Museum shops, science teachers and parents want a small gift that shows sunlight doing work. We sell it as a glue-together kit: a wooden cyclist automaton for a sunny windowsill. When light falls on it, the rider pedals with both legs. When the light goes, he stops. The buyer builds it at the kitchen table and then leaves it running, so it has to start by itself every morning and need no care.

The finished model should look like a cyclist on a bicycle from across a room, and the drive must not hide him. People will pick it up by the rider, often on its side. Children will hold a foot to see what happens.

| Target | Value |
|---|---|
| Volume | 5,000 kits a year |
| Finished size, length × width × height | at most 180 × 75 × 190 mm |
| Finished mass | at most 100 g |
| Supply | light only; 1 V and 0.38 W in full sun |
| Pedalling speed in full sun | 40 to 60 turns a minute |
| Starting | by itself at a quarter of full sun |
| A foot held still in full sun | one hour without damage |
| Handling | may be picked up by the rider or a limb, in any position |
| Surroundings | indoors, behind glass, 10 to 50 °C |
| Running life | 500 hours without oil or adjustment |
| Building | by hand with wood glue and small household tools; no soldering |
| Kit cost, with tooling spread over three years | at most €15 |

The designer's answer:

## What 1 V of sunlight can move

The legs weigh about 1 g each and balance each other on opposite pedals. Lifting one takes about 0.01 N × 8 mm = 0.08 mN m, so friction is the real load.

A small 300-size brushed solar motor on 1 V gives about 0.2 mN m at 720 rpm and stalls at 0.69 mN m. Pedalling at 40 to 60 turns a minute needs a reduction between 18:1 and 12:1. I take 15:1, which gives 48 turns a minute. With 0.9 passed on by each of three meshes, the crank gets 0.2 × 15 × 0.73 = 2.2 mN m running and 7.5 mN m stalled.

The motor draws about 49 mA running and 117 mA stalled. A bought 1 V, 380 mA module still offers about 95 mA at a quarter of full sun. A module of half that current would give about 47 mA there, less than the motor draws when running.

## A flat rider above a half-sunk motor

Bicycle, torso and head are one flat cut-out, and only the legs and crank move. Turning wheels would need two more bearings and a drive that the brief doesn't ask for, and the cost limit decides against them.

The cut-out stands on an open box, 130 × 65 mm, with 20 mm walls. The module lies flat on the deck on the rider's left. A tilted module would catch low sun better but would need a stand and would hide the rider.

The motor lies across the deck with its axis 2.4 mm below the top face. Wholly under the deck, the 24.4 mm can would put its axis at least 15.2 mm down. The gears would then have 12.8 mm more to span, and the walls would have to grow.

## Fifteen to one without hiding the bicycle

One gear pair is simplest. Even at the fast limit, 12:1 from an 8-tooth pinion means 96 teeth. At module 0.5 that is a 48 mm disc over the middle of the frame.

Three meshes keep the visible gear to 21.5 mm across: 8:24, 8:24 and 24:40, with centres 8, 8 and 16 mm apart. Laser-cut wooden gears would need about module 1. That doubles the 32 mm train, adds 32 mm of height and takes the model to 202 mm, over the limit.

Both middle gears are the same moulding, used twice. The upper one's small pinion drives nothing, but it saves a mould.

At stall the upper wheel carries 5.0 mN m / 6 mm = 0.83 N. Over a 1.2 mm face with a tooth form factor of 0.3, that is about 5 MPa, which is little beside acetal's yield stress of about 60 MPa.

## Legs that can turn all the way round

Each leg is a four-bar linkage: 8 mm crank, 35.5 mm lower leg, 44 mm thigh and 53.2 mm from hip to crank. Shortest plus longest is 61.2 mm and the other two make 79.5 mm, so the crank turns fully. The knee works between about 68 and 100 degrees and never comes near straight.

Thighs run inboard and lower legs outboard. The left foot passes the back of the gear chamber, so the lower legs stand 1.1 mm off the thighs. That leaves 1.0 mm between foot and chamber.

## A crank that runs in a plywood hole

The crank is two moulded pedal holders plugged together through the frame. A 5.5 mm journal runs in a 5.7 mm hole, only 3 mm long. On its own that would let the crank tilt by almost 4 degrees. Collars 11 mm across with 0.3 mm of total end play hold it to about 1.6 degrees.

The frame's feet and the gearbox's ears stand on the same deck face, so deck thickness doesn't affect the depth of the last mesh. The crank gear is 3 mm wide for a 1.2 mm wheel, to take up side play. A frame that leans 1 degree moves the crank 29.6 mm × tan 1° = 0.5 mm sideways, slightly more than the 0.45 mm spare on one side. The frame must therefore be glued square.

## Sheet for being picked up

Held level by the head, a 100 g model hangs 1 N about 100 mm from the top of the torso. That strip is 3.5 × 3 mm, so the stress is 100 / 5.25 = 19 MPa, ignoring the arms. In 1.5 mm sheet it would be 76 MPa. The frame is therefore 3 mm birch plywood, best cut with its face grain upright, and the base shares the sheet. The limbs are 1.5 mm, which keeps the moving legs light.

All the sheet parts are laser-cut. At 5,000 kits this needs no dies, gives square slot corners and lets outlines be free. The helmet is scored in the same set-up.

## Small parts that hold by their fit

Gears, pedal holders and caps are injection-moulded acetal, which runs dry. Casing and cover are moulded ABS. I accept their nine moulds because tooth form and bores must repeat; the sheet parts need none.

- The motor is gripped by six crush ribs in the casing's cup.
- Body pins and knee pins push into holes with three narrow lands.
- The hand pin sits in a 2.2 mm hole, too wide to grip 2 mm, and is glued.
- Slit caps hold the limbs on. Their bores are 0.06 mm under the pin and held to ±0.035 mm, because nothing else retains most of them.
- The pinion's bore is 0.05 mm under the shaft, held to +0.025 / −0.04 mm.

Motor, module, foam pads, steel pins, and brass M2 screws and nuts are bought.

## Two wires and no switch

The leads leave the motor downward, loop under the deck and rise through a window to spring clips on the module. Bare ends push in, so the buyer solders nothing. Red goes to minus and black to plus, so that the rider pedals forward.

## Building it, and what stays closed

1. Press the pinion on the shaft and the casing over the motor. The 5.3 mm pinion passes the 6.3 mm boss hole. Add both gears and the cover.
2. Glue the walls to the deck. Hold the gearbox cover against the opening's edge and fix it with two screws.
3. Lay the frame flat and fit its pins. Then add the dummy battery, crank, arms and legs, so no press force reaches the standing frame.
4. Connect the module and stick it down.
5. Glue the frame in and hold it square, with the motor running, until the glue sets.

Caps can be pulled off again. A child can do that too, and a cap 6.3 mm across can choke a toddler. The box and the instructions, not written yet, must therefore warn of small parts and say that both the kit and the finished cyclist must be kept away from children under three. Whether a warning is enough is for a toy-safety assessment to settle. The gearbox can't be lifted out past the crank once the frame is glued, so a worn motor means cutting the frame free. That stays open: the motor's brushes must be shown to last 500 hours, or the frame made removable.

## Check against the brief

| Target | Verdict |
|---|---|
| Size | Met: 158 × 65 × 170 mm of 180 × 75 × 190 mm |
| Mass | Met on estimate: 85 g of 100 g |
| Supply | Met: 1 V, 0.38 W module, no battery |
| Speed | 48 turns a minute calculated; to be tested, since leg friction is assumed |
| Quarter sun | At standstill 95 mA gives at most 0.69 × 95 / 117 = 0.56 mN m, against 0.2 running; to be tested, as static friction isn't known |
| Held foot | To be tested: 0.12 W in the motor and 0.94 N at the pedal, but more where the held leg lines up with the crank |
| Handling | Not shown: 19 MPa in the torso must be set against the sheet's strength, and the 1.5 mm limbs and the caps' hold worked out; then to be tested there and at the limbs, as plywood is much weaker across its face grain |
| 10 to 50 °C | To be tested: press fits may relax |
| 500 hours | To be tested: 1.4 million crank turns on dry bearings, and the life of the motor's brushes |
| Building | No soldering; hand forces to be tested, with body pins estimated at 20 to 40 N |
| Cost | Not costed, and quotes for moulds and parts are needed; nine moulds spread over 15,000 kits are the main risk. Shared gear and cap mouldings, die-free sheet and the absence of electronics serve it |

Weak spots:
- The foot's 1.0 mm gap shrinks when the crank tilts. What is left after frame lean and sheet tolerance has to be added up.
- The last mesh depends on a square frame. Slot play of 0.15 mm over 3 mm lets it lean almost 3 degrees, so the kit needs a squaring gauge, which isn't in the model yet.
- The pinion's bore is stretched 2.6 %, and up to 4.7 % at its tightest. Creep and cracking at 50 °C must be worked out before release.
- The rider can shade the module, so the module's side should face the window.

design.py (build123d, millimetres) builds the pieces and their assembly, and ends with product, the parts list, where each made piece names the folder of its shop programs. Its other words: bodies: what moves as one, the first standing still; joins: how the copies of a body hold; joints: a tree, each at 0 in the pose drawn; loops: pins that close a linkage; couples: gears, screws, belts and cables; cables: drawn only; order: each copy with the way it comes from, and how far; show: about six seconds of the product at work; yearly: how many are made in a year; spec: the ratings, loads, sizes and flows of such a product; drives: what moves each axis; tolerances: datums, sizes and fits that matter, by piece. Part 1 of 2:

FILE: design.py
"""Solar cyclist: a glue-together plywood kit whose rider pedals while light falls on the module."""
import math

from build123d import *


# Sheet and fits
PLY = 3  # birch plywood of base, frame, battery and spacers
LIMB_PLY = 1.5  # the darker sheet of arms and legs
SLOT_PLAY = 0.15  # a glued tab in its slot
RUN_PLAY = 0.3  # a pin that turns in a laser-cut hole
SIDE_PLAY = 0.2  # between pieces that turn side by side
GRIP = 0.1  # interference between two mouldings, on the diameter
CAN_GRIP, CAP_GRIP, SHAFT_GRIP = 0.2, 0.06, 0.05  # the same of the motor between its cup's ribs, of a slit cap on its pin, and of the pinion
CAP_BORE_BAND, PINION_BORE_BAND = [-0.035, 0.035], [-0.04, 0.025]  # these bores hold by their grip alone, so they are moulded and gauged closely
RIB_R, RIB_CREST, RIB_ROOM = 0.3, 0.05, 0.1  # crush ribs: radius, what comes off the crest, and the bore's room between them
LAND_R, LAND_GRIP, LAND_ROOM = 0.2, 0.15, 0.2  # three narrow lands in a laser-cut hole hold a pin that a thumb pushes in
DRAFT, LEAD_IN, INSIDE_R = 1, 0.3, 0.4

# Base
DECK_L, DECK_W, HEIGHT = 130, 65, 170
WALL_L, WALL_H = 126, 20
DECK_Z = WALL_H + PLY
END_WALL_X = (WALL_L - PLY) / 2
TAB, FINGERS, FINGER_PITCH = 10, 4, 27.5
OPENING_L, OPENING_FROM_REAR = 30, 40
OPENING_PLAY = 0.2  # behind the motor; the opening's other long edge locates the gearbox and bears on its cover
BEARING_NOTCH = 7, 0.8  # room for the motor's rear bearing
WINDOW_L, WINDOW_W = 59, 12  # under the module, for its clamping eyes
FOOT_SLOT, FOOT_TENON, FOOT_L = 8, 7, 17  # feet and gearbox ears stand on the same face, which sets the last mesh's depth

# Gears: 8 : 24, 8 : 24 and 24 : 40, so 15 : 1 in all
MODULE, PRESSURE_ANGLE, BACKLASH, ROOT_R = 0.5, 20, 0.1, 0.15
PINION_TEETH, WHEEL_TEETH, CRANK_TEETH = 8, 24, 40
PINION_SHIFT, PINION_ADDENDUM = 0.4, 0.9  # the wheels take the opposite shift
CRANK_SHIFT, CRANK_ADDENDUM, WHEEL_DEDENDUM = 0.3, 1.2, 1.5  # long teeth: the last mesh runs with the crank 0.15 low to 0.4 high
GEAR_STEP = MODULE * (PINION_TEETH + WHEEL_TEETH) / 2
CRANK_STEP = MODULE * (WHEEL_TEETH + CRANK_TEETH) / 2
WHEEL_FACE, WHEEL_GAP, PINION_FACE = 1.2, 0.5, 2  # the gap lies between the two twin gears' wheels
PINION_GAP = 0.3  # between the pinion and the motor's boss
GEAR_FLOAT, THRUST_PAD = 0.1, 0.2  # play at each end of a twin gear, and the pad that keeps the lower one off the floor
GEAR_LEVEL = WHEEL_FACE + WHEEL_GAP  # the upper twin gear runs so much nearer the cover
TWIN_FACE = WHEEL_FACE + GEAR_LEVEL
GEAR_BORE, GEAR_PIN_D, THRUST_D = 2, 1.9, 2.8  # shoulder and boss stay 0.3 clear of the next wheel's teeth
GEAR_PIN_TIP, TIP_GRIP = 1.4, 0.04  # the cover is pressed on the pins' tips, down to their steps
DIMPLE_R, DIMPLE_D, DIMPLE_DEPTH = 2.6, 1.8, 0.3  # a twin gear's pin gate tears off in this dimple

# Motor of the 300 size
MOTOR_D, MOTOR_L, MOTOR_SHAFT_D, MOTOR_SHAFT_L = 24.4, 12.3, 2, 6
MOTOR_BOSS_D, MOTOR_BOSS_H, MOTOR_REAR_BOSS_H = 6, 1, 0.7
CRIMPS, CRIMP_ANGLE, CRIMP_W, CRIMP_DEPTH = 4, 35, 2.5, 0.9  # notches in the can's rim that hold the end plate
TERMINAL_X, TERMINAL_L, TERMINAL_FROM_REAR = 1.5, 1, 1.2

# Gearbox casing, measured from the middle of the motor's front face
CASING_R, CASING_TOP, CASING_LEAN, CASING_WALL = 14.6, 19.8, 24.5, 1.3
FLOOR, COVER_T, LEDGE = 1, 1.1, 1.2
GATE_FLAT = 0.7  # off the cover's lower rim, so that its gate's stub clears the casing's wall
CUP_R, CUP_DEPTH = 14.4, 4
CUP_RIBS, CUP_RIB_L = 6, 3  # they grip the motor, and the rest of the cup leads it in
FOOT_RAMP = 0.6  # on the chamber's back edge, which the left foot passes
TWIN_LEVEL = FLOOR + THRUST_PAD + GEAR_FLOAT  # of the lower twin gear's back
COVER_SEAT = TWIN_LEVEL + GEAR_LEVEL + TWIN_FACE + GEAR_FLOAT
CASING_RIM = COVER_SEAT + COVER_T
EAR_SPAN, EAR_T, EAR_RISE, EAR_BLEND = 44, 1.9, 2.4, 2
SCREW_SPAN, SCREW_HOLE, SCREW_LEVEL = 37.5, 2.4, 1.1  # M2 clearance holes
SHAFT_HOLE, THRUST_BOSS_D = 2.8, 3.2  # the boss is flatted to THRUST_D toward the upper gear
OPENING_W = CASING_RIM + MOTOR_L + OPENING_PLAY
GEARBOX_X = -DECK_L / 2 + OPENING_FROM_REAR + OPENING_L / 2
GEARBOX_FRONT_Y = -16.2
MOTOR_Y, MOTOR_Z = GEARBOX_FRONT_Y + CASING_RIM, DECK_Z - EAR_RISE
TWIN_Z = MOTOR_Z + GEAR_STEP, MOTOR_Z + 2 * GEAR_STEP
SCREW_SPOTS = [(GEARBOX_X + way * SCREW_SPAN / 2, MOTOR_Y - SCREW_LEVEL) for way in (-1, 1)]
SCREW_D, SCREW_L, SCREW_HEAD_D, SCREW_HEAD_H = 2, 8, 3.8, 1.3
SCREW_SLOT_W, SCREW_SLOT_DEPTH = 0.5, 0.6
NUT_AF, NUT_H = 4, 1.6

# Frame and rider: places are (x, height above the floor)
FRAME_Y = -15.6
CRANK = Vector(GEARBOX_X, TWIN_Z[1] + CRANK_STEP)
WHEELBASE, WHEEL_R, RIM_R, HUB_R, TUBE = 99, 29.5, 25.3, 4.7, 3.5
REAR_HUB, FRONT_HUB = Vector(-WHEELBASE / 2, CRANK.Y), Vector(WHEELBASE / 2, CRANK.Y)
HIP, SHOULDER, HAND = Vector(-29, 102.3), Vector(-12.5, 137.6), Vector(41, 122.2)
SEAT_LUG = CRANK + (HIP - CRANK).normalized() * 42.3
FORK_ANGLE, FORK_L = 108.3, 63.3
STEM_FOOT = FRONT_HUB + Vector(FORK_L, 0).rotate(Axis.Z, FORK_ANGLE)
HEAD_LUG = FRONT_HUB + Vector(50.6, 0).rotate(Axis.Z, FORK_ANGLE)
GUSSET = [(31.1, 90), (35.5, 90), (32.5, 100), (31.1, 100)]
HANDLEBAR = [(-6.9, -3.8), (-6.8, 1.3), (0.9, 6.5), (1.6, 5.4), (0, 4), (2.2, 1.8), (0, -1)]  # from the hand pin
BRACKET_R, JOINT_R, GRIP_R = 6, 5, 2.9  # bosses at the crank, at hip and shoulder, and at the hand

# Down tube and battery: (along the tube, across it) from the crank
DOWN_TUBE_ANGLE, DOWN_TUBE_L, DOWN_TUBE_LOW, DOWN_TUBE_HIGH = 39.8, 59.5, -1, 3.1
BATTERY_FROM, BATTERY_TO, BATTERY_LOW, BATTERY_HIGH, BATTERY_R = 15.5, 47.6, 4.3, 11.2, 5.5
BATTERY_TABS = 20, 41
BATTERY_STEPS = (6, 2.3), (3.6, 0.6)  # width of a tab's two steps, and where each one's lower edge lies across the tube

# Head: from its middle
CROWN = 12.4
HEAD = Vector(-11.3, HEIGHT - CROWN)
NAPE = [(-4.2, -17.5), (-3.5, -14), (-3.1, -10.7), (-3.9, -9.1), (-6.2, -7.3), (-8.4, -4.6), (-9.5, -1.5), (-9.6, 1.4)]
HELMET = [(-11.8, 1.7), (-11.6, 4.2), (-10.5, 7), (-8, 10), (-4.2, 11.9), (0, CROWN), (3.8, 11.8), (6.6, 10.5), (8.2, 9.1)]
VISOR = [(14, 7.4), (14, 6.8)]
FACE = [(8.9, 6.2), (9.5, 3.8), (9.7, 0.6), (9.2, -3.1), (7.6, -6.4), (4.8, -8.9), (2.5, -9.9), (1.7, -11.3), (1.7, -14), (2, -17.5)]
EYE, EYE_D = Vector(6.8, 1.9), 2.5
HELMET_RIM = [NAPE[-1], (-8.5, 3.4), (-6.7, 4.5), (-4.2, 4.9), (0, 4.8), (3.3, 4.9), (6.3, 5.7), FACE[0]]
VENTS = [[(-7, 6.2), (-4.8, 6.3), (-2.8, 10.8), (-5, 10.5)], [(-3, 6.6), (-0.3, 6.7), (1.8, 10.9), (-0.9, 10.9)], [(1.5, 6.8), (3.7, 6.9), (5.8, 10.2), (3.4, 10.2)]]
REAR_VENT = [(-11.3, 5.3), (-9.9, 5.4), (-7.7, 9.5), (-8.2, 9.9)]
VENT_R, SCORE_W, SCORE_DEPTH = 0.4, 0.3, 0.3

# Limbs: (along, across) from the upper pin; each edge runs from one round end to the other
ARM_L, THIGH_L, SHIN_L = (HAND - SHOULDER).length, 44, 35.5
SHOULDER_R, HAND_R, KNEE_R = 4.7, 2.8, 3
ELBOW, ELBOW_R = (26.6, -1.7), 2.8
ARM_TOP = [(0, 4.2), (4, 3.8), (10, 3.6), (16, 2.8), (22, 1.3), (26.6, 0.6), (33, 1.5), (38, 1.9), (44, 1.5), (50, 0.9), (ARM_L, 2)]
ARM_UNDER = [(0, -4.5), (7, -5.7), (14, -5.2), (20, -4.3), (26.6, -3.9), (35, -3.6), (42, -2.8), (48, -1.9), (ARM_L, -1.8)]
THIGH_TOP = [(0, 4.3), (8, 5.1), (13, 5.2), (20, 4.3), (26, 3.3), (33, 2.5), (THIGH_L, 2.3)]
THIGH_UNDER = [(0, -4.7), (6, -6.2), (11, -6.6), (17, -6.3), (24, -5.3), (32, -3.9), (38, -3.1), (THIGH_L, -2.6)]
SHIN_FRONT = [(0, 2.5), (10, 2.9), (16, 3), (24, 2.4), (29.5, 1.8), (32.5, 1.9), (34.2, 3.4), (35.5, 7.2), (36.8, 12.4)]
TOE = [(37.7, 13.2), (38.6, 12.4)]
HEEL = [(39.8, -3.4), (39.3, -4.6), (38, -4.8)]
CALF = [HEEL[-1], (34.5, -3.9), (30.5, -3.8), (26, -4.7), (19, -5.6), (13.5, -4.9), (8.5, -3.2), (5, -2.6), (0, -2.6)]

# Pins, spacers and caps
BODY_PIN_D, BODY_PIN_L = 2.5, 17
SMALL_PIN_D, HAND_PIN_L, KNEE_PIN_L = 2, 18, 9
HANDLEBAR_HOLE = 2.2  # the laser cuts no tighter hole in this sheet, so the hand pin takes a drop of the kit's glue
LARGE_CAP_D, SMALL_CAP_D, CAP_T, CAP_EDGE_R = 10, 6.3, 2, 0.4
SLIT_ROOT, LARGE_SLIT_ANGLE, SMALL_SLIT_ANGLE = 0.5, 28, 40
KNEE_PLAY = 1.1  # the pedals hold the lower legs so far off the thighs, and the left foot clear of the gearbox; the legs don't splay
# Layers, from the frame's middle plane to each piece's inner face
SPACER_OUT = PLY / 2 + SIDE_PLAY
LIMB_OUT = SPACER_OUT + PLY + SIDE_PLAY
CAP_OUT = LIMB_OUT + LIMB_PLY + SIDE_PLAY / 2
KNEE_CAP_OUT = LIMB_OUT - CAP_T
SHIN_OUT = LIMB_OUT + LIMB_PLY + KNEE_PLAY
FOOT_CAP_OUT = SHIN_OUT + LIMB_PLY + SIDE_PLAY

# Crank
CRANK_ANGLE, PEDAL_R = 36, 8
DISC_D, DISC_T, PEDAL_BOSS_D, PEDAL_CORE_D = 22, 1.2, 4.2, 1.8
BEAD_D, BEAD_L = 2.1, 0.45  # on a pedal pin's end: the cap clicks over it
JOURNAL_D, JOURNAL_PLAY, CRANK_FLOAT = 5.5, 0.2, 0.15  # the float is on each side of the frame
COLLAR_D, COLLAR_W, COLLAR_H = 11, 0.8, 0.5  # a wide collar on each side of the frame keeps the crank from wobbling
PLUG_D, PLUG_FLAT, PLUG_DEPTH, PLUG_CORE_D = 3.5, 1.4, 3.6, 1.2  # the flat drives the gear and keeps the pedals opposite
PRONG_GAP, PRONG_L, BARB, BARB_NOSE, BARB_LAND = 1, 4.5, 0.2, 0.7, 0.2  # the plug's split end catches in its socket
CRANK_GEAR_FACE, CRANK_GEAR_HUB = 3, 0.2  # the driving wheel runs 0.45 inside the teeth's one end and 1.35 from the disc
CRANK_GEAR_WALL = 1.3  # web, rim and hub
CRANK_OUT = PLY / 2 + CRANK_FLOAT
RIGHT_DISC_OUT = CRANK_OUT + COLLAR_H
LEFT_DISC_OUT = CRANK_OUT + CRANK_GEAR_HUB + CRANK_GEAR_FACE

# Solar module
PANEL_L, PANEL_W, PANEL_T, PANEL_EDGE_R, PANEL_Y = 118, 27, 3, 2, 17.3
CELL_L, CELL_W, CELL_PITCH, CELL_T = 52, 20, 59, 0.3
RIBBON_W, RIBBON_L, FINGER_W, FINGER_GAP, CELL_FINGERS = 1.8, 22, 0.12, 1.8, 11
PAD_L, PAD_W, PAD_T, PAD_SPAN = 20, 18, 1.5, 88
EYE_SPAN, CLAMP_L, CLAMP_W, CLAMP_DROP, CLAMP_T = 44, 6, 3, 3, 0.2
TONGUE_REACH, TONGUE_PRESS = 4.5, 0.3  # the lead's bare end lifts the eye's spring tongue so far
WIRE_D, STRIPPED_L = 0.4, 5.5  # a lead's tinned end
LEAD_D, LEAD_BEND, LEAD_LOOP = 0.8, 5, 12  # the loop lets the module be lifted to connect it
PANEL_Z = DECK_Z + PAD_T

ON_BASE = Align.CENTER, Align.CENTER, Align.MIN
HANGING = Align.CENTER, Align.CENTER, Align.MAX
STANDING = Align.CENTER, Align.MIN


def polar(r, degrees):
    return Vector(r, 0).rotate(Axis.Z, degrees)


def heading(a, b):
    return math.degrees(math.atan2(b.Y - a.Y, b.X - a.X))


# ---------------------------------------------------------------- base

def make_deck():
    with BuildPart() as deck:
        with BuildSketch():
            Rectangle(DECK_L, DECK_W)
            with GridLocations(FINGER_PITCH, DECK_W - PLY, FINGERS, 2):
                Rectangle(TAB + SLOT_PLAY, PLY, mode=Mode.SUBTRACT)
            with GridLocations(2 * END_WALL_X, 0, 2, 1):
                Rectangle(PLY + SLOT_PLAY, TAB + SLOT_PLAY, mode=Mode.SUBTRACT)
            with Locations((REAR_HUB.X, FRAME_Y), (FRONT_HUB.X, FRAME_Y)):
                Rectangle(FOOT_SLOT, PLY + SLOT_PLAY, mode=Mode.SUBTRACT)
            with Locations((GEARBOX_X, GEARBOX_FRONT_Y)):
                Rectangle(OPENING_L, OPENING_W, align=STANDING, mode=Mode.SUBTRACT)
                Rectangle(BEARING_NOTCH[0], OPENING_W + BEARING_NOTCH[1], align=STANDING, mode=Mode.SUBTRACT)
            with Locations((0, PANEL_Y)):
                Rectangle(WINDOW_L, WINDOW_W, mode=Mode.SUBTRACT)
            with Locations(*SCREW_SPOTS):
                Circle(SCREW_HOLE / 2, mode=Mode.SUBTRACT)
        extrude(amount=PLY)
    return deck.part


def make_long_wall():
    with BuildPart() as wall:
        with BuildSketch():
            Rectangle(WALL_L - 2 * PLY, WALL_H)
            Rectangle(WALL_L, TAB)
            with Locations((0, WALL_H / 2)), GridLocations(FINGER_PITCH, 0, FINGERS, 1):
                Rectangle(TAB, PLY, align=STANDING)
        extrude(amount=PLY)
    return wall.part


def make_short_wall():
    with BuildPart() as wall:
        with BuildSketch():
            Rectangle(DECK_W, WALL_H)
            with GridLocations(DECK_W - PLY, 0, 2, 1):
                Rectangle(PLY, TAB + SLOT_PLAY, mode=Mode.SUBTRACT)
            with Locations((0, WALL_H / 2)):
                Rectangle(TAB, PLY, align=STANDING)
        extrude(amount=PLY)
    return wall.part


# ---------------------------------------------------------------- frame and rider

def tubes(*corners):
    """A run of frame tube through these corners, mitred at each."""
    with BuildSketch() as run:
        ways = [(b - a).normalized() for a, b in zip(corners, corners[1:])]
        mitres = [(a + b).rotate(Axis.Z, 90) * (TUBE / 2 / (1 + a.dot(b))) for a, b in zip(ways[:1] + ways, ways + ways[-1:])]
        Polygon(*[c - m for c, m in zip(corners, mitres)], *[c + m for c, m in zip(corners, mitres)][::-1], align=None)
    return run.sketch


def pin_seat(pin):
    """A hole that clears its pin but for three lands, which the pin crushes."""
    with BuildSketch() as seat:
        Circle((pin + LAND_ROOM) / 2)
        with PolarLocations((pin - LAND_GRIP) / 2 + LAND_R, 3, start_angle=90):
            Circle(LAND_R, mode=Mode.SUBTRACT)
    return seat.sketch


def battery_tabs(play):
    """The battery's two stepped tabs; with play, their notches in the down tube."""
    with BuildSketch() as tabs:
        for width, low in BATTERY_STEPS:
            with Locations(*[(along, low) for along in BATTERY_TABS]):
                Rectangle(width + play, BATTERY_LOW - low, align=STANDING)
    return tabs.sketch


def head_outline():
    with BuildSketch() as head:
        with BuildLine():
            Spline(*NAPE)
            Line(NAPE[-1], HELMET[0])
            Spline(*HELMET)
            Polyline(HELMET[-1], *VISOR, FACE[0])
            Spline(*FACE)
            Line(FACE[-1], NAPE[0])
        make_face()
    return head.sketch


def helmet_lines():
    """Middle lines of the helmet's rim and its four vents, from the middle of the head."""
    return [
        Wire(Spline(*HELMET_RIM).edges()),
        Wire(FilletPolyline(*REAR_VENT, radius=VENT_R).edges()),
        *[Wire(FilletPolyline(*vent, radius=VENT_R, close=True).edges()) for vent in VENTS],
    ]


def helmet_grooves():
    grooves = []
    for line in helmet_lines():
        inner = [line.offset_2d(-SCORE_W / 2)] if line.is_closed else []
        grooves.append(Face(line.offset_2d(SCORE_W / 2), inner))
    return grooves


def make_frame():
    runs = [tubes(REAR_HUB, CRANK), tubes(REAR_HUB, SEAT_LUG), tubes(CRANK, HIP), tubes(SEAT_LUG, HEAD_LUG), tubes(FRONT_HUB, STEM_FOOT, HAND), tubes(HIP, SHOULDER)]
    notches, head, grooves = battery_tabs(SLOT_PLAY), head_outline(), helmet_grooves()
    seat = pin_seat(BODY_PIN_D)
    with BuildPart() as frame:
        with BuildSketch():
            # Wheels, each on a foot with a tenon
            with Locations((REAR_HUB.X, DECK_Z), (FRONT_HUB.X, DECK_Z)):
                Rectangle(FOOT_L, PLY, align=STANDING)
                Rectangle(FOOT_TENON, 2 * PLY)
            with Locations(REAR_HUB, FRONT_HUB):
                Circle(WHEEL_R)
                Circle(RIM_R, mode=Mode.SUBTRACT)
                Circle(HUB_R)
            # Stays, tubes, fork and torso
            add(runs)
            Polygon(*GUSSET, align=None)
            with Locations(Location(CRANK, DOWN_TUBE_ANGLE)):
                with Locations((0, DOWN_TUBE_LOW)):
                    Rectangle(DOWN_TUBE_L, DOWN_TUBE_HIGH - DOWN_TUBE_LOW, align=(Align.MIN, Align.MIN))
                add(notches, mode=Mode.SUBTRACT)
            with Locations(HEAD):
                add(head)
            with Locations(HEAD + EYE):
                Circle(EYE_D / 2, mode=Mode.SUBTRACT)
            # Bosses and their holes
            with Locations(CRANK):
                Circle(BRACKET_R)
                Circle((JOURNAL_D + JOURNAL_PLAY) / 2, mode=Mode.SUBTRACT)
            with Locations(HIP, SHOULDER):
                Circle(JOINT_R)
                add(seat, mode=Mode.SUBTRACT)
            with Locations(HAND):
                Polygon(*HANDLEBAR[::-1], align=None)
                Circle(GRIP_R)
                Circle(HANDLEBAR_HOLE / 2, mode=Mode.SUBTRACT)
        extrude(amount=PLY)
        with BuildSketch(Plane.XY.offset(PLY)), Locations(HEAD):
            add(grooves)
        extrude(amount=-SCORE_DEPTH, mode=Mode.SUBTRACT)
    return frame.part


def make_battery():
    tabs = battery_tabs(0)
    with BuildPart() as battery:
        with BuildSketch() as outline:
            with Locations((BATTERY_FROM, BATTERY_LOW)):
                Rectangle(BATTERY_TO - BATTERY_FROM, BATTERY_HIGH - BATTERY_LOW, align=(Align.MIN, Align.MIN))
            fillet(outline.vertices().group_by(Axis.Y)[-1], BATTERY_R)
            add(tabs)
        extrude(amount=PLY)
    return battery.part


def make_spacer():
    with BuildPart() as spacer:
        with BuildSketch():
            Circle(JOINT_R)
            Circle((BODY_PIN_D + RUN_PLAY) / 2, mode=Mode.SUBTRACT)
        extrude(amount=PLY)
    return spacer.part


def between(top, under):
    """The flesh of a limb between its two edges."""
    with BuildSketch() as flesh:
        with BuildLine():
            Spline(*under)
            Line(under[-1], top[-1])
            Spline(*top[::-1])
            Line(top[0], under[0])
        make_face()
    return flesh.sketch


def make_arm():
    flesh = between(ARM_TOP, ARM_UNDER)
    with BuildPart() as arm:
        with BuildSketch():
            add(flesh)
            Circle(SHOULDER_R)
            Circle((BODY_PIN_D + RUN_PLAY) / 2, mode=Mode.SUBTRACT)
            with Locations(ELBOW):
                Circle(ELBOW_R)
            with Locations((ARM_L, 0)):
                Circle(HAND_R)
                Circle((SMALL_PIN_D + RUN_PLAY) / 2, mode=Mode.SUBTRACT)
        extrude(amount=LIMB_PLY)
    return arm.part


def make_thigh():
    flesh, knee_seat = between(THIGH_TOP, THIGH_UNDER), pin_seat(SMALL_PIN_D)
    with BuildPart() as thigh:
        with BuildSketch():
            add(flesh)
            Circle(JOINT_R)
            Circle((BODY_PIN_D + RUN_PLAY) / 2, mode=Mode.SUBTRACT)
            with Locations((THIGH_L, 0)):
                Circle(KNEE_R)
                add(knee_seat, mode=Mode.SUBTRACT)
        extrude(amount=LIMB_PLY)
    return thigh.part


def make_lower_leg():
    with BuildPart() as leg:
        with BuildSketch():
            with BuildLine():
                Spline(*SHIN_FRONT)
                ThreePointArc(SHIN_FRONT[-1], *TOE)
                Line(TOE[-1], HEEL[0])
                ThreePointArc(*HEEL)
                Spline(*CALF)
                Line(CALF[-1], SHIN_FRONT[0])
            make_face()
            Circle(KNEE_R)
            Circle((SMALL_PIN_D + RUN_PLAY) / 2, mode=Mode.SUBTRACT)
            with Locations((SHIN_L, 0)):
                Circle((SMALL_PIN_D + RUN_PLAY) / 2, mode=Mode.SUBTRACT)
        extrude(amount=LIMB_PLY)
    return leg.part


# ---------------------------------------------------------------- push fits and caps

def round_or_flatted(diameter, flat=None):
    """A circle; with flat, it is cut off so far from its middle."""
    with BuildSketch() as section:
        Circle(diameter / 2)
        if flat:
            with Locations((0, flat)):
                Rectangle(diameter, diameter, align=STANDING, mode=Mode.SUBTRACT)
    return section.sketch


def plain_bore(diameter, depth, flat=None):
    """A bore up from z = 0, with a lead-in."""
    section, mouth = round_or_flatted(diameter, flat), round_or_flatted(diameter + 2 * LEAD_IN, flat and flat + LEAD_IN)
    with BuildPart() as bore:
        extrude(section, depth, dir=(0, 0, 1))
        extrude(mouth, LEAD_IN, dir=(0, 0, 1), taper=45)
    return bore.part


def slit_cap(diameter, pin, slit_angle):
    """A push-on cap; its slit, toward +x, lets the plain bore spring over the pin."""
    bore, flare = plain_bore(pin - CAP_GRIP, CAP_T), math.tan(math.radians(slit_angle / 2))
    with BuildPart() as cap:
        Cylinder(diameter / 2, CAP_T, align=ON_BASE)
        fillet(cap.edges().group_by(Axis.Z)[-1], CAP_EDGE_R)
        add(bore, mode=Mode.SUBTRACT)
        with BuildSketch():
            root, mouth = SLIT_ROOT / 2 - pin / 4 * flare, SLIT_ROOT / 2 + (diameter - pin / 2) * flare
            Polygon((pin / 4, -root), (diameter, -mouth), (diameter, mouth), (pin / 4, root), align=None)
        extrude(amount=CAP_T, mode=Mode.SUBTRACT)
    return cap.part


def make_large_cap():
    return slit_cap(LARGE_CAP_D, BODY_PIN_D, LARGE_SLIT_ANGLE)


def make_small_cap():
    return slit_cap(SMALL_CAP_D, SMALL_PIN_D, SMALL_SLIT_ANGLE)


# ---------------------------------------------------------------- gears

def involute_gear(teeth, shift=0, addendum=1, dedendum=1.25):
    """Outline of a spur gear with a tooth on +x; it gives half of the mesh's backlash."""
    alpha = math.radians(PRESSURE_ANGLE)
    pitch = MODULE * teeth / 2
    base, root, tip = pitch * math.cos(alpha), pitch + MODULE * (shift - dedendum), pitch + MODULE * (shift + addendum)
    thickness = MODULE * (math.pi / 2 + 2 * shift * math.tan(alpha)) - BACKLASH / 2

    def half_angle(r):
        roll = math.acos(min(base / r, 1))
        return math.degrees(thickness / (2 * pitch) + math.tan(alpha) - alpha - math.tan(roll) + roll)

    start, step = max(base, root + ROOT_R), 360 / teeth
    foot = half_angle(start) + math.degrees(ROOT_R / root)
    radii = [start + (tip - start) * (k / 4) ** 1.5 for k in range(5)]
    with BuildSketch() as gear:
        with BuildLine():
            for middle in (k * step for k in range(teeth)):
                for way in (-1, 1):
                    Spline(*[polar(r, middle + way * half_angle(r)) for r in radii])
                    flank = middle + way * half_angle(start)
                    if root + ROOT_R < start:
                        Line(polar(root + ROOT_R, flank), polar(start, flank))
                    TangentArc(polar(root + ROOT_R, flank), polar(root, middle + way * foot), tangent=polar(-1, flank))
                CenterArc((0, 0), tip, middle - half_angle(tip), 2 * half_angle(tip))
                CenterArc((0, 0), root, middle + foot, step - 2 * foot)
        make_face()
    return gear.sketch


def make_pinion():
    teeth = involute_gear(PINION_TEETH, PINION_SHIFT, PINION_ADDENDUM)
    bore = plain_bore(MOTOR_SHAFT_D - SHAFT_GRIP, PINION_FACE)
    with BuildPart() as pinion:
        extrude(teeth, PINION_FACE, dir=(0, 0, 1))
        add(bore, mode=Mode.SUBTRACT)
    return pinion.part


def make_twin_gear():
    wheel = involute_gear(WHEEL_TEETH, -PINION_SHIFT, dedendum=WHEEL_DEDENDUM).rotate(Axis.Z, 180 / WHEEL_TEETH)
    pinion = involute_gear(PINION_TEETH, PINION_SHIFT, PINION_ADDENDUM)
    with BuildPart() as twin:
        extrude(wheel, WHEEL_FACE, dir=(0, 0, 1))
        extrude(pinion, TWIN_FACE, dir=(0, 0, 1))
        Cylinder(GEAR_BORE / 2, TWIN_FACE, align=ON_BASE, mode=Mode.SUBTRACT)
        chamfer(twin.faces().sort_by(Axis.Z)[0].inner_wires()[0].edges(), LEAD_IN / 3)
        with Locations((DIMPLE_R, 0)):
            Cone(DIMPLE_D / 2, (DIMPLE_D - DIMPLE_DEPTH) / 2, DIMPLE_DEPTH, align=ON_BASE, mode=Mode.SUBTRACT)
    return twin.part


def make_crank_gear():
    """Cored out from z = 0, the side that lies against the left disc."""
    teeth = involute_gear(CRANK_TEETH, CRANK_SHIFT, CRANK_ADDENDUM)
    length, flat = CRANK_GEAR_FACE + CRANK_GEAR_HUB, PLUG_FLAT - GRIP / 2
    clear, crests = round_or_flatted(PLUG_D + RIB_ROOM, flat), plain_bore(PLUG_D - GRIP, length, flat)
    with BuildPart() as gear:
        extrude(teeth, CRANK_GEAR_FACE, dir=(0, 0, 1))
        Cylinder(COLLAR_D / 2, length, align=ON_BASE)  # keeps the teeth off the frame
        fillet([e for e in gear.edges().filter_by_position(Axis.Z, CRANK_GEAR_FACE - 0.01, CRANK_GEAR_FACE + 0.01) if e.is_closed], CRANK_GEAR_HUB / 2)
        with BuildSketch():
            Circle(MODULE * (CRANK_TEETH / 2 - 1) - CRANK_GEAR_WALL)
            Circle(PLUG_D / 2 + CRANK_GEAR_WALL, mode=Mode.SUBTRACT)
        extrude(amount=CRANK_GEAR_FACE - CRANK_GEAR_WALL, taper=DRAFT, mode=Mode.SUBTRACT)
        fillet(gear.faces().filter_by(Axis.Z).sort_by(Axis.Z)[2].edges(), INSIDE_R)
        # Bore: two ribs press the plug on its flat
        with BuildSketch():
            add(clear)
            with Locations(*[polar((PLUG_D - GRIP) / 2 + RIB_R - RIB_CREST, angle) for angle in (210, 330)]):
                Circle(RIB_R, mode=Mode.SUBTRACT)
        extrude(amount=length, mode=Mode.SUBTRACT)
        add(crests, mode=Mode.SUBTRACT)
    return gear.part


# ---------------------------------------------------------------- crank

def pedal_disc(disc_out):
    """A disc on z = 0 with its pedal on +x; the pedal's boss holds the foot out in the lower leg's plane."""
    boss, neck = SHIN_OUT - SIDE_PLAY / 2 - disc_out, FOOT_CAP_OUT + CAP_T - disc_out
    flank = (BEAD_D - SMALL_PIN_D) / 2
    with BuildPart() as disc:
        Cylinder(DISC_D / 2, DISC_T, align=ON_BASE)
        fillet(disc.edges().group_by(Axis.Z)[-1], LEAD_IN)
        with Locations((PEDAL_R, 0)):
            Cylinder(PEDAL_BOSS_D / 2, boss, align=ON_BASE)
            Cylinder(SMALL_PIN_D / 2, neck, align=ON_BASE)
            Cone(PEDAL_CORE_D / 2, PEDAL_CORE_D / 2 - boss * math.tan(math.radians(DRAFT)), boss - DISC_T, align=ON_BASE, mode=Mode.SUBTRACT)  # cored against sink
        with Locations((PEDAL_R, 0, neck)):
            Cone(SMALL_PIN_D / 2, BEAD_D / 2, flank, align=ON_BASE)
            with Locations((0, 0, flank)):
                Cone(BEAD_D / 2, (BEAD_D - BEAD_L) / 2, BEAD_L - flank, align=ON_BASE)
    return disc.part


def barbs(diameter, flat):
    """Two barbs, toward +x and -x, on a plug or in a socket whose end lies at z = 0 and which runs up from there."""
    r, crest, section = diameter / 2, BARB_NOSE + BARB_LAND, round_or_flatted(diameter + 4 * BARB, flat)
    with BuildPart() as barb:
        with BuildSketch(Plane.XZ):
            Polygon((0, 0), (r - 2 * BARB, 0), (r, BARB_NOSE), (r, crest), (r - 2 * BARB, crest + 2 * BARB), (0, crest + 2 * BARB), align=None)
        revolve(axis=Axis.Z)
    with BuildPart() as pair:
        with GridLocations(2 * BARB, 0, 2, 1):
            add(barb.part)
        extrude(section, PLUG_DEPTH, dir=(0, 0, 1), mode=Mode.INTERSECT)
    return pair.part


def make_pedal_holder_1():
    """Left: its plug carries the crank gear; the plug's two prongs spring into holder 2 and catch there."""
    disc, plug, catch = pedal_disc(LEFT_DISC_OUT), round_or_flatted(PLUG_D, PLUG_FLAT), barbs(PLUG_D, PLUG_FLAT)
    length = CRANK_GEAR_FACE + CRANK_GEAR_HUB + PLUG_DEPTH
    with BuildPart() as holder:
        add(disc)
        extrude(plug, length, dir=(0, 0, -1))
        chamfer(holder.faces().sort_by(Axis.Z)[0].edges(), LEAD_IN)
        with Locations((0, 0, -length)):
            add(catch)
        with BuildSketch(Plane.XZ), Locations((0, -length)):
            SlotOverall(2 * PRONG_L, PRONG_GAP, rotation=90)
        extrude(amount=PLUG_D, both=True, mode=Mode.SUBTRACT)
        Cylinder(PLUG_CORE_D / 2, length, align=HANGING, mode=Mode.SUBTRACT)  # cored against sink
    return holder.part


def make_pedal_holder_2():
    """Right: its journal runs in the frame and stops on the crank gear, so the frame is never clamped."""
    bore, flat = PLUG_D - GRIP, PLUG_FLAT - GRIP / 2
    disc, socket, notches = pedal_disc(RIGHT_DISC_OUT), plain_bore(bore, PLUG_DEPTH + LEAD_IN, flat), barbs(bore, flat)
    length = RIGHT_DISC_OUT + CRANK_OUT
    with BuildPart() as holder:
        add(disc)
        with BuildSketch():
            Circle(COLLAR_D / 2)
            Circle(COLLAR_D / 2 - COLLAR_W, mode=Mode.SUBTRACT)
        extrude(amount=-COLLAR_H)
        Cylinder(JOURNAL_D / 2, length, align=HANGING)
        chamfer(holder.edges().group_by(Axis.Z)[0], LEAD_IN / 2)
        roots = holder.edges().filter_by_position(Axis.Z, -0.01, 0.01).filter_by(GeomType.CIRCLE)
        fillet([e for e in roots if JOURNAL_D - 1 < 2 * e.radius < COLLAR_D + 1], INSIDE_R)
        with Locations((0, 0, -length)):
            add(socket, mode=Mode.SUBTRACT)
        with Locations(Location((0, 0, PLUG_DEPTH - length), (0, 180, 0))):
            add(notches, mode=Mode.SUBTRACT)
    return holder.part


# ---------------------------------------------------------------- gearbox

def pear(radius, top):
    """A circle about the motor's axis, with two tangents that lean in to a flat top."""
    lean = math.radians(CASING_LEAN)
    half = (radius - top * math.sin(lean)) / math.cos(lean)
    right, left = polar(radius, CASING_LEAN), polar(radius, 180 - CASING_LEAN)
    with BuildSketch() as outline:
        with BuildLine():
            Polyline(right, (half, top), (-half, top), left)
            ThreePointArc(left, (0, -radius), right)
        make_face()
    return outline.sketch


def casing_outside():
    """The casing before it is hollowed: gear chamber, motor cup and two ears, drafted from the rim."""
    outline, rim = pear(CASING_R, CASING_TOP), Plane.XY.offset(CASING_RIM)
    with BuildPart() as chamber:
        with BuildSketch(rim):
            add(outline)
        extrude(amount=-CASING_RIM, taper=DRAFT)
        chamfer(chamber.edges().group_by(Axis.Z)[0], FOOT_RAMP)
    with BuildPart() as outside:
        with BuildSketch(rim) as cup:
            with Locations((0, EAR_RISE)):
                Rectangle(EAR_SPAN, EAR_T, align=STANDING)
            Circle(CUP_R)
            fillet([v for v in cup.vertices().group_by(Axis.Y)[-1] if abs(v.X) < CASING_R], EAR_BLEND)
        extrude(amount=-CASING_RIM - CUP_DEPTH)
        # The ears' seats stay square: side cores form them
        sides = [f for f in outside.faces().filter_by(Axis.Z, reverse=True) if abs(f.center().Y - EAR_RISE) > 0.01]
        draft(sides, rim, -DRAFT)
        add(chamber.part)
    return outside.part


def make_gearbox_casing():
    outside, room = casing_outside(), pear(CASING_R - CASING_WALL, CASING_TOP + CASING_WALL)
    with BuildPart() as ribs:
        with PolarLocations((MOTOR_D - CAN_GRIP) / 2 + RIB_R, CUP_RIBS, start_angle=90):
            Cylinder(RIB_R, CUP_RIB_L, align=HANGING)
        chamfer(ribs.edges().group_by(Axis.Z)[0], 0.8 * RIB_R)
    with BuildPart() as casing:
        add(outside)
        # Seat of the cover, and the gear chamber under it with a ledge round its lower half
        with BuildSketch(Plane.XY.offset(COVER_SEAT)):
            add(room)
        extrude(amount=COVER_T, mode=Mode.SUBTRACT)
        with BuildSketch(Plane.XY.offset(COVER_SEAT)):
            add(room)
            with Locations((0, polar(CASING_R - CASING_WALL, CASING_LEAN).Y)):
                Rectangle(2 * CASING_R, 2 * CASING_R, align=STANDING, mode=Mode.INTERSECT)
            Circle(CASING_R - CASING_WALL - LEDGE)
        extrude(amount=FLOOR - COVER_SEAT, taper=DRAFT / 2, mode=Mode.SUBTRACT)
        floor = casing.faces().filter_by(Axis.Z).filter_by_position(Axis.Z, FLOOR - 0.01, FLOOR + 0.01)[0]
        fillet(floor.edges().sort_by(Axis.Y)[:-1], INSIDE_R)
        # Cup for the 24.4 can of a 300 motor, and the hole for its boss
        bore = (MOTOR_D + RIB_ROOM) / 2
        Cone(bore + CUP_DEPTH * math.tan(math.radians(DRAFT)), bore, CUP_DEPTH, align=HANGING, mode=Mode.SUBTRACT)
        fillet([e for e in casing.edges().filter_by_position(Axis.Z, -0.01, 0.01) if e.is_closed], INSIDE_R)
        chamfer(casing.faces().sort_by(Axis.Z)[0].inner_wires()[0].edges(), LEAD_IN)
        add(ribs.part)
        Cylinder((MOTOR_BOSS_D + RUN_PLAY) / 2, FLOOR, align=ON_BASE, mode=Mode.SUBTRACT)
        # Gear pins: a pad or shoulder behind each gear and a step for the cover before it set its end float
        for up, level in ((GEAR_STEP, TWIN_LEVEL), (2 * GEAR_STEP, TWIN_LEVEL + GEAR_LEVEL)):
            with Locations((0, up, FLOOR)):
                Cylinder(THRUST_D / 2, level - GEAR_FLOAT - FLOOR, align=ON_BASE)
                Cylinder(GEAR_PIN_D / 2, level + TWIN_FACE + GEAR_FLOAT - FLOOR, align=ON_BASE)
                Cylinder(GEAR_PIN_TIP / 2, CASING_RIM - FLOOR, align=ON_BASE)
        chamfer([e for e in casing.edges().group_by(Axis.Z)[-1] if e.is_closed], LEAD_IN / 2)
        roots = casing.edges().filter_by_position(Axis.Z, FLOOR - 0.01, FLOOR + 0.01).filter_by(GeomType.CIRCLE)
        fillet([e for e in roots if e.is_closed and e.radius < THRUST_D], THRUST_PAD / 2)
        with BuildSketch(Plane.XZ.offset(-EAR_RISE)), Locations((0, SCREW_LEVEL)), GridLocations(SCREW_SPAN, 0, 2, 1):
            Circle(SCREW_HOLE / 2)
        extrude(amount=-2 * EAR_T, mode=Mode.SUBTRACT)
    return casing.part


def make_gearbox_cover():
    """Its rim is pressed between the casing's walls; it stops on the ledge and on the steps of both gear pins, whose tips it grips."""
    radius = CASING_R - CASING_WALL + GRIP / 2
    outline, boss = pear(radius, CASING_TOP), round_or_flatted(THRUST_BOSS_D, THRUST_D / 2)
    with BuildPart() as cover:
        extrude(outline, COVER_T, dir=(0, 0, 1))
        with Locations((0, -radius)):
            Box(2 * radius, 2 * GATE_FLAT, COVER_T, align=ON_BASE, mode=Mode.SUBTRACT)
        Cylinder(SHAFT_HOLE / 2, COVER_T, align=ON_BASE, mode=Mode.SUBTRACT)
        with BuildSketch(), Locations((0, GEAR_STEP)):
            add(boss)
        extrude(amount=-GEAR_LEVEL)  # keeps the lower twin gear at its level; its flat clears the upper one's teeth
        with Locations((0, GEAR_STEP, COVER_T), (0, 2 * GEAR_STEP, COVER_T)):
            Cylinder((GEAR_PIN_TIP - TIP_GRIP) / 2, COVER_T + GEAR_LEVEL, align=HANGING, mode=Mode.SUBTRACT)
        chamfer(cover.faces().filter_by(Axis.Z).sort_by(Axis.Z)[1].outer_wire().edges(), LEAD_IN / 2)
    return cover.part


# ---------------------------------------------------------------- bought parts

def make_motor():
    """Front face on z = 0; the leads leave the end plate toward -y."""
    recess = 0.3
    with BuildPart() as motor:
        Cylinder(MOTOR_D / 2, MOTOR_L, align=HANGING)
        fillet(motor.edges().group_by(Axis.Z)[-1], 0.9)
        Cylinder(MOTOR_BOSS_D / 2, MOTOR_BOSS_H, align=ON_BASE)
        Cylinder(MOTOR_SHAFT_D / 2 + 0.02, MOTOR_L, mode=Mode.SUBTRACT)
        # End plate inside the can's rim, with bearing, brush seats, holes and rivets
        with BuildSketch(Plane.XY.offset(-MOTOR_L)):
            Circle(MOTOR_D / 2 - 0.6)
            with Locations((0, -MOTOR_D / 2)):
                Rectangle(6, 2)
        extrude(amount=recess, mode=Mode.SUBTRACT)
        with BuildSketch(Plane.XY.offset(recess - MOTOR_L)):
            with PolarLocations(7.8, 2):
                RectangleRounded(3.6, 4.4, 1)
            with PolarLocations(6, 2, start_angle=70):
                Circle(0.8)
            with PolarLocations(4.2, 2):
                Rectangle(1, 1.6)
        extrude(amount=2 * recess, mode=Mode.SUBTRACT)
        with BuildSketch(Plane.XY.offset(-MOTOR_L)), PolarLocations(MOTOR_D / 2, CRIMPS, start_angle=CRIMP_ANGLE):
            Rectangle(CRIMP_W, CRIMP_W)
        extrude(amount=CRIMP_DEPTH, mode=Mode.SUBTRACT)
        with Locations((0, 0, recess - MOTOR_L)):
            Cylinder(MOTOR_BOSS_D / 2, recess + MOTOR_REAR_BOSS_H, align=HANGING)
            with PolarLocations(9, 4, start_angle=45):
                Cylinder(0.8, recess / 2, align=HANGING)
        with Locations((0, -MOTOR_D / 2, TERMINAL_FROM_REAR - MOTOR_L)), GridLocations(2 * TERMINAL_X, 0, 2, 1):
            Box(1.4, 2 * TERMINAL_L, 1.4)  # terminals
    return motor.part


def make_motor_shaft():
    with BuildPart() as shaft:
        with Locations((0, 0, MOTOR_SHAFT_L)):
            Cylinder(MOTOR_SHAFT_D / 2, MOTOR_SHAFT_L + MOTOR_L / 2 - 0.1, align=HANGING)
        chamfer(shaft.edges().group_by(Axis.Z)[-1], 0.2)
    return shaft.part


def make_solar_module():
    with BuildPart() as panel:
        Box(PANEL_L, PANEL_W, PANEL_T, align=ON_BASE)
        fillet(panel.faces().sort_by(Axis.Z)[-1].edges(), PANEL_EDGE_R)
        with BuildSketch(Plane.XY.offset(PANEL_T)), GridLocations(CELL_PITCH, 0, 2, 1):
            Rectangle(CELL_L, CELL_W)
            Rectangle(RIBBON_W, RIBBON_L)
        extrude(amount=-CELL_T, mode=Mode.SUBTRACT)
    return panel.part


def make_solar_cell():
    with BuildPart() as cell:
        Box(CELL_L, CELL_W, CELL_T, align=HANGING)
        with GridLocations(0, FINGER_GAP, 1, CELL_FINGERS):
            Box(CELL_L - 1, FINGER_W, CELL_T / 6, align=HANGING, mode=Mode.SUBTRACT)  # contact fingers
        Box(RIBBON_W, CELL_W, CELL_T / 2, align=HANGING, mode=Mode.SUBTRACT)
    return cell.part


def make_cell_ribbon():
    with BuildPart() as ribbon:
        Box(RIBBON_W, RIBBON_L, CELL_T / 2, align=HANGING)
    return ribbon.part


def make_clamping_eye():
    """A push-in spring clip on the module's back. A lead's bare end goes through the eye toward -x, and the tongue pinches it on the bed."""
    bed = -CLAMP_DROP - WIRE_D / 2
    tip = bed + WIRE_D - TONGUE_PRESS
    with BuildPart() as eye:
        with BuildSketch(Plane.XZ):
            Rectangle(CLAMP_L, CLAMP_T - bed, align=(Align.MAX, Align.MAX))
            with Locations((-CLAMP_T, -CLAMP_T)):
                Rectangle(CLAMP_L, -bed - CLAMP_T, align=(Align.MAX, Align.MAX), mode=Mode.SUBTRACT)
            Polygon((-4 * CLAMP_T, 0), (-TONGUE_REACH - CLAMP_T / 2, tip + CLAMP_T), (-TONGUE_REACH, tip), (-2 * CLAMP_T, 0), align=None)
        extrude(amount=CLAMP_W / 2, both=True)
        with BuildSketch(Plane.YZ), Locations((0, bed + LEAD_D / 2)):
            Circle(LEAD_D / 2)
        extrude(amount=-CLAMP_T, mode=Mode.SUBTRACT)
    return eye.part


def make_adhesive_pad():
    with BuildPart() as pad:
        Box(PAD_L, PAD_W, PAD_T, align=ON_BASE)
    return pad.part


def make_pin(diameter, length):
    with BuildPart() as pin:
        Cylinder(diameter / 2, length, align=ON_BASE)
        chamfer(pin.edges().filter_by(GeomType.CIRCLE), diameter / 10)
    return pin.part


def make_screw():
    with BuildPart() as screw:
        Cylinder(SCREW_HEAD_D / 2, SCREW_HEAD_H, align=ON_BASE)
        fillet(screw.edges().group_by(Axis.Z)[-1], 0.3)
        with Locations((0, 0, SCREW_HEAD_H)):
            Box(SCREW_HEAD_D, SCREW_SLOT_W, SCREW_SLOT_DEPTH, align=HANGING, mode=Mode.SUBTRACT)
        Cylinder(SCREW_D / 2, SCREW_L, align=HANGING)
        chamfer(screw.edges().group_by(Axis.Z)[0], 0.2)
    return screw.part


def make_nut():
    with BuildPart() as nut:
        with BuildSketch():
            RegularPolygon(NUT_AF / 2, 6, major_radius=False)
            Circle(SCREW_D / 2, mode=Mode.SUBTRACT)
        extrude(amount=NUT_H)
    return nut.part


# ---------------------------------------------------------------- pose

RIGHT, LEFT = -1, 1  # the rider's sides, along y


def knee_over(pedal):
    """Where thigh and lower leg meet, ahead of the line from hip to pedal."""
    span = (pedal - HIP).length
    opening = math.degrees(math.acos((THIGH_L**2 + span**2 - SHIN_L**2) / (2 * THIGH_L * span)))
    return HIP + polar(THIGH_L, heading(HIP, pedal) + opening)


PEDAL = {RIGHT: CRANK + polar(PEDAL_R, CRANK_ANGLE), LEFT: CRANK - polar(PEDAL_R, CRANK_ANGLE)}
KNEE = {side: knee_over(pedal) for side, pedal in PEDAL.items()}

def point(spot, side=RIGHT, out=0):
    return [spot.X, FRAME_Y + side * out, spot.Y]


def facing(spot, side, out, angle=0):
    """A piece's z points away from the frame on that side, from so far out; its x points at the angle."""
    return Pos(*point(spot, side, out)) * Rot(-90 * side, 0, 0) * Rot(0, 0, -side * angle)


def layer(spot, side, out, thickness, angle=0):
    """A flat piece with its top face to the right, lying so far out on that side."""
    return facing(spot, RIGHT, out if side == RIGHT else -out - thickness, angle)


def in_gearbox(up=0, level=0, angle=0):
    return Pos(GEARBOX_X, MOTOR_Y - level, MOTOR_Z + up) * Rot(90, 0, 0) * Rot(0, 0, angle)


def lead(way):
    """From a motor terminal down into the base, round a loop under the deck and up through the window into a clamping eye."""
    terminal = Vector(GEARBOX_X + way * TERMINAL_X, MOTOR_Y + MOTOR_L - TERMINAL_FROM_REAR, MOTOR_Z - MOTOR_D / 2 - TERMINAL_L)
    eye = Vector(way * EYE_SPAN / 2, PANEL_Y, PANEL_Z - CLAMP_DROP)
    low = terminal + Vector(0, LEAD_BEND, -LEAD_BEND)
    under, loop = Vector(eye.X, PANEL_Y, low.Z), Vector(eye.X + way * LEAD_LOOP, PANEL_Y, WALL_H / 2)
    rise = eye + Vector(way * LEAD_BEND, 0, -LEAD_BEND / 2)
    route = [(terminal, (0, 0, -1)), (low, (0, 1, 0)), (under, (way, 0, 0)), (loop, (0, 0, 1)), (rise, (-way, 0, 1)), (eye, (-way, 0, 0))]
    return [["frame", list(spot), list(direction)] for spot, direction in route]


def bare_end(way):
    """A lead's stripped end, from the eye to just past the tongue."""
    return [["frame", [way * (EYE_SPAN / 2 - along), PANEL_Y, PANEL_Z - CLAMP_DROP], [-way, 0, 0]] for along in (0, STRIPPED_L)]


if __name__ == "__main__":
    SIDES = RIGHT, LEFT
    long_wall, short_wall, spacer = make_long_wall(), make_short_wall(), make_spacer()
    arm, thigh, lower_leg, twin_gear = make_arm(), make_thigh(), make_lower_leg(), make_twin_gear()
    large_cap, small_cap, screw, nut = make_large_cap(), make_small_cap(), make_screw(), make_nut()
    body_pin, knee_pin = make_pin(BODY_PIN_D, BODY_PIN_L), make_pin(SMALL_PIN_D, KNEE_PIN_L)
    pad, cell, ribbon, eye = make_adhesive_pad(), make_solar_cell(), make_cell_ribbon(), make_clamping_eye()
    assembly = Compound(children=[
        Pos(0, 0, WALL_H) * make_deck(),  # Deck-1
        *[Pos(0, side * (DECK_W - PLY) / 2 + PLY / 2, WALL_H / 2) * Rot(90, 0, 0) * long_wall for side in SIDES],  # Long wall
        *[Pos(end * END_WALL_X - PLY / 2, 0, WALL_H / 2) * Rot(0, 0, 90) * Rot(90, 0, 0) * short_wall for end in (-1, 1)],  # Short wall
        in_gearbox() * make_gearbox_casing(),  # Gearbox casing-1
        in_gearbox(level=COVER_SEAT) * make_gearbox_cover(),  # Gearbox cover-1
        in_gearbox() * make_motor(),  # Motor-1
        in_gearbox() * make_motor_shaft(),  # Motor shaft-1
        in_gearbox(level=MOTOR_BOSS_H + PINION_GAP) * make_pinion(),  # Pinion-1
        in_gearbox(GEAR_STEP, TWIN_LEVEL) * twin_gear,  # Twin gear-1
        in_gearbox(2 * GEAR_STEP, TWIN_LEVEL + GEAR_LEVEL) * twin_gear,  # Twin gear-2
        *[Pos(x, y, DECK_Z + EAR_T) * Rot(0, 0, 110) * screw for x, y in SCREW_SPOTS],  # Screw
        *[Pos(x, y, WALL_H - NUT_H) * Rot(0, 0, 30) * nut for x, y in SCREW_SPOTS],  # Nut
        facing(Vector(), RIGHT, -PLY / 2) * make_frame(),  # Frame-1
        facing(CRANK, RIGHT, -PLY / 2, DOWN_TUBE_ANGLE) * make_battery(),  # Battery dummy-1
        facing(CRANK, LEFT, LEFT_DISC_OUT, CRANK_ANGLE + 180) * make_pedal_holder_1(),  # Left pedal holder-1
        facing(CRANK, RIGHT, RIGHT_DISC_OUT, CRANK_ANGLE) * make_pedal_holder_2(),  # Right pedal holder-1
        facing(CRANK, RIGHT, -LEFT_DISC_OUT, CRANK_ANGLE) * make_crank_gear(),  # Crank gear-1
        *[facing(spot, RIGHT, -BODY_PIN_L / 2) * body_pin for spot in (SHOULDER, HIP)],  # Body pin
        facing(HAND, RIGHT, -HAND_PIN_L / 2) * make_pin(SMALL_PIN_D, HAND_PIN_L),  # Hand pin-1
        *[facing(KNEE[side], side, KNEE_CAP_OUT) * knee_pin for side in SIDES],  # Knee pin
        *[layer(spot, side, SPACER_OUT, PLY) * spacer for spot in (SHOULDER, HIP) for side in SIDES],  # Spacer
        *[layer(SHOULDER, side, LIMB_OUT, LIMB_PLY, heading(SHOULDER, HAND)) * arm for side in SIDES],  # Arm
        *[layer(HIP, side, LIMB_OUT, LIMB_PLY, heading(HIP, KNEE[side])) * thigh for side in SIDES],  # Thigh
        *[layer(KNEE[side], side, SHIN_OUT, LIMB_PLY, heading(KNEE[side], PEDAL[side])) * lower_leg for side in SIDES],  # Lower leg
        facing(SHOULDER, RIGHT, CAP_OUT, 125) * large_cap,  # Large cap-1
        facing(SHOULDER, LEFT, CAP_OUT, 60) * large_cap,  # Large cap-2
        facing(HIP, RIGHT, CAP_OUT, -100) * large_cap,  # Large cap-3
        facing(HIP, LEFT, CAP_OUT, 150) * large_cap,  # Large cap-4
        facing(HAND, RIGHT, CAP_OUT, -15) * small_cap,  # Small cap-1
        facing(HAND, LEFT, CAP_OUT, 20) * small_cap,  # Small cap-2
        facing(KNEE[RIGHT], LEFT, -KNEE_CAP_OUT - CAP_T, 240) * small_cap,  # Small cap-3
        facing(KNEE[LEFT], RIGHT, -KNEE_CAP_OUT - CAP_T, 240) * small_cap,  # Small cap-4
        facing(KNEE[RIGHT], RIGHT, FOOT_CAP_OUT, 55) * small_cap,  # Small cap-5
        facing(KNEE[LEFT], LEFT, FOOT_CAP_OUT, 165) * small_cap,  # Small cap-6
        facing(PEDAL[RIGHT], RIGHT, FOOT_CAP_OUT, 195) * small_cap,  # Small cap-7
        facing(PEDAL[LEFT], LEFT, FOOT_CAP_OUT, 250) * small_cap,  # Small cap-8
        *[Pos(end * PAD_SPAN / 2, PANEL_Y, DECK_Z) * pad for end in (-1, 1)],  # Adhesive pad
        Pos(0, PANEL_Y, PANEL_Z) * make_solar_module(),  # Solar module-1
        *[Pos(end * CELL_PITCH / 2, PANEL_Y, PANEL_Z + PANEL_T) * cell for end in (-1, 1)],  # Solar cell
        *[Pos(end * CELL_PITCH / 2, PANEL_Y, PANEL_Z + PANEL_T) * ribbon for end in (-1, 1)],  # Cell ribbon
        *[Pos(end * EYE_SPAN / 2, PANEL_Y, PANEL_Z) * Rot(0, 0, 90 - 90 * end) * eye for end in (-1, 1)],  # Clamping eye
    ])

BIRCH, TAN, CREAM, WHITE = "#efe3b6 plywood", "#cba35c plywood", "#e6dfbc plastic", "#f4f1e2 plastic"
MOTOR = "small brushed DC solar motor 300 with leads, 0.5 to 3 V, 3500 rpm at 3 V"
PANEL = "solar panel 1 V 380 mA, 118 x 27 x 3, epoxy, with push-in spring clamping eyes"
ACROSS, UP, DOWN = [0, 1, 0], [0, 0, 1], [0, 0, -1]
FROM_RIGHT, FROM_LEFT = [0, RIGHT, 0], [0, LEFT, 0]
# At the module's 1 V the motor gives 0.2 mN m at 720 rpm and stalls at 0.69 mN m; each of the three meshes passes on 0.9
MOTOR_TORQUE, MOTOR_STALL, MOTOR_RPM, EFFICIENCY = 0.0002, 0.00069, 720, 0.9**3
RATIO = (WHEEL_TEETH / PINION_TEETH) ** 2 * CRANK_TEETH / WHEEL_TEETH
RUNNING_TORQUE, STALL_TORQUE = (round(torque * RATIO * EFFICIENCY, 4) for torque in (MOTOR_TORQUE, MOTOR_STALL))
CRANK_RPM = round(MOTOR_RPM / RATIO)


def swings(side):
    def angles(pedal):
        knee = knee_over(pedal)
        return -heading(HIP, knee), heading(HIP, knee) - heading(knee, pedal)

    turn = [angles(CRANK + polar(PEDAL_R, degrees)) for degrees in range(360)]
    return [[math.floor(min(values) - drawn), math.ceil(max(values) - drawn)] for values, drawn in zip(zip(*turn), angles(PEDAL[side]))]


def leg_steps(n, outward, inward):
    return {"group": f"leg {n}", "steps": [
        {"put": [f"Knee pin-{n}"]},
        {"put": [f"Small cap-{n + 2}"], "from": inward, "travel": 10},
        {"put": [f"Thigh-{n}"], "from": outward, "travel": 10},
        {"put": [f"Lower leg-{n}"], "from": outward, "travel": 10},
        {"put": [f"Small cap-{n + 4}"], "from": outward, "travel": 10},
    ]}


product = {
    "name": "Solar-powered wooden cyclist",
    "yearly": 5000,
    "pieces": {
        "Deck": {"folder": "deck", "material": "plywood", "finish": BIRCH},
        "Long wall": {"folder": "long_wall", "material": "plywood", "finish": BIRCH},
        "Short wall": {"folder": "short_wall", "material": "plywood", "finish": BIRCH},
        "Frame": {"folder": "frame", "material": "plywood", "finish": BIRCH},
        "Battery dummy": {"folder": "battery", "material": "plywood", "finish": BIRCH},
        "Spacer": {"folder": "spacer", "material": "plywood", "finish": BIRCH},
        "Arm": {"folder": "arm", "material": "plywood", "finish": TAN},
        "Thigh": {"folder": "thigh", "material": "plywood", "finish": TAN},
        "Lower leg": {"folder": "lower_leg", "material": "plywood", "finish": TAN},
        "Gearbox casing": {"folder": "gearbox_casing", "material": "ABS", "finish": CREAM},
        "Gearbox cover": {"folder": "gearbox_cover", "material": "ABS", "finish": CREAM},
        "Pinion": {"folder": "pinion", "material": "acetal (POM)", "finish": WHITE},
        "Twin gear": {"folder": "twin_gear", "material": "acetal (POM)", "finish": WHITE},
        "Crank gear": {"folder": "crank_gear", "material": "acetal (POM)", "finish": CREAM},
        "Left pedal holder": {"folder": "pedal_holder_1", "material": "acetal (POM)", "finish": CREAM},
        "Right pedal holder": {"folder": "pedal_holder_2", "material": "acetal (POM)", "finish": CREAM},
        "Large cap": {"folder": "large_cap", "material": "acetal (POM)", "finish": WHITE},
        "Small cap": {"folder": "small_cap", "material": "acetal (POM)", "finish": WHITE},
        "Motor": {"bought": MOTOR, "material": "steel", "finish": "zinc steel", "grams": 21.6},
        "Motor shaft": {"bought": MOTOR, "material": "steel", "finish": "steel", "grams": 0.3},
        "Solar module": {"bought": PANEL, "material": "fibreglass and epoxy", "finish": "#121214 plastic", "grams": 12},
        "Solar cell": {"bought": PANEL, "material": "silicon", "finish": "#15161d plastic", "grams": 0.7},
        "Cell ribbon": {"bought": PANEL, "material": "tinned copper", "finish": "tinned", "grams": 0.05},
        "Clamping eye": {"bought": PANEL, "material": "phosphor bronze", "finish": "brass", "grams": 0.1},
        "Adhesive pad": {"bought": "double-sided adhesive foam pad 20 x 18 x 1.5", "material": "foam", "finish": "dark grey plastic", "grams": 0.05},
        "Body pin": {"bought": "ISO2338 2.5x17"},
        "Hand pin": {"bought": "ISO2338 2x18"},
        "Knee pin": {"bought": "ISO2338 2x9"},
        "Screw": {"bought": "slotted cheese head screw DIN 84 M2x8, brass", "material": "brass", "finish": "brass", "grams": 0.3,
                  "threads": [{"male": True, "d": SCREW_D, "pitch": 0.4, "from": [0, 0, 0], "to": [0, 0, -SCREW_L]}]},
        "Nut": {"bought": "ISO4032 M2", "finish": "brass"},
    },
    "tolerances": {
        "Pinion": {"features": [{"at": [0, 0, PINION_FACE / 2], "d": MOTOR_SHAFT_D - SHAFT_GRIP, "size": PINION_BORE_BAND}]},
        "Large cap": {"features": [{"at": [0, 0, CAP_T / 2], "d": BODY_PIN_D - CAP_GRIP, "size": CAP_BORE_BAND}]},
        "Small cap": {"features": [{"at": [0, 0, CAP_T / 2], "d": SMALL_PIN_D - CAP_GRIP, "size": CAP_BORE_BAND}]},
    },
    "bodies": {
        "frame": ["Deck-1", "Frame-1"],
        "rotor": ["Motor shaft-1", "Pinion-1"],
        "first gear": ["Twin gear-1"],
        "second gear": ["Twin gear-2"],
        "crank": ["Left pedal holder-1", "Right pedal holder-1", "Crank gear-1", "Small cap-7", "Small cap-8"],
        "right thigh": ["Thigh-1", "Knee pin-1", "Small cap-3", "Small cap-5"],
        "left thigh": ["Thigh-2", "Knee pin-2", "Small cap-4", "Small cap-6"],
        "right lower leg": ["Lower leg-1"],
        "left lower leg": ["Lower leg-2"],
    },
    "joins": [
        *[[f"{wall}-{n}", "Deck-1", "glue"] for wall in ("Long wall", "Short wall") for n in (1, 2)],
        *[[f"Long wall-{n}", f"Short wall-{k}", "glue"] for n in (1, 2) for k in (1, 2)],
        ["Frame-1", "Deck-1", "glue"],
        ["Battery dummy-1", "Frame-1", "glue"],
        *[[f"Adhesive pad-{n}", other, "glue"] for n in (1, 2) for other in ("Deck-1", "Solar module-1")],
        *[[f"Solar cell-{n}", "Solar module-1", "glue"] for n in (1, 2)],
        *[[f"Cell ribbon-{n}", f"Solar cell-{n}", "solder"] for n in (1, 2)],
        ["Motor-1", "Gearbox casing-1", "press"],
        ["Gearbox cover-1", "Gearbox casing-1", "press"],
        ["Pinion-1", "Motor shaft-1", "press"],
        ["Crank gear-1", "Left pedal holder-1", "press"],
        ["Left pedal holder-1", "Right pedal holder-1", "press"],
        *[[pin, "Frame-1", "press"] for pin in ("Body pin-1", "Body pin-2")],
        ["Hand pin-1", "Frame-1", "glue"],
        *[[f"Knee pin-{n}", f"Thigh-{n}", "press"] for n in (1, 2)],
        *[[f"Large cap-{n}", f"Body pin-{(n + 1) // 2}", "press"] for n in (1, 2, 3, 4)],
        *[[f"Small cap-{n}", pin, "press"] for n, pin in enumerate(
            ["Hand pin-1", "Hand pin-1", "Knee pin-1", "Knee pin-2", "Knee pin-1", "Knee pin-2", "Right pedal holder-1", "Left pedal holder-1"], 1)],
    ],
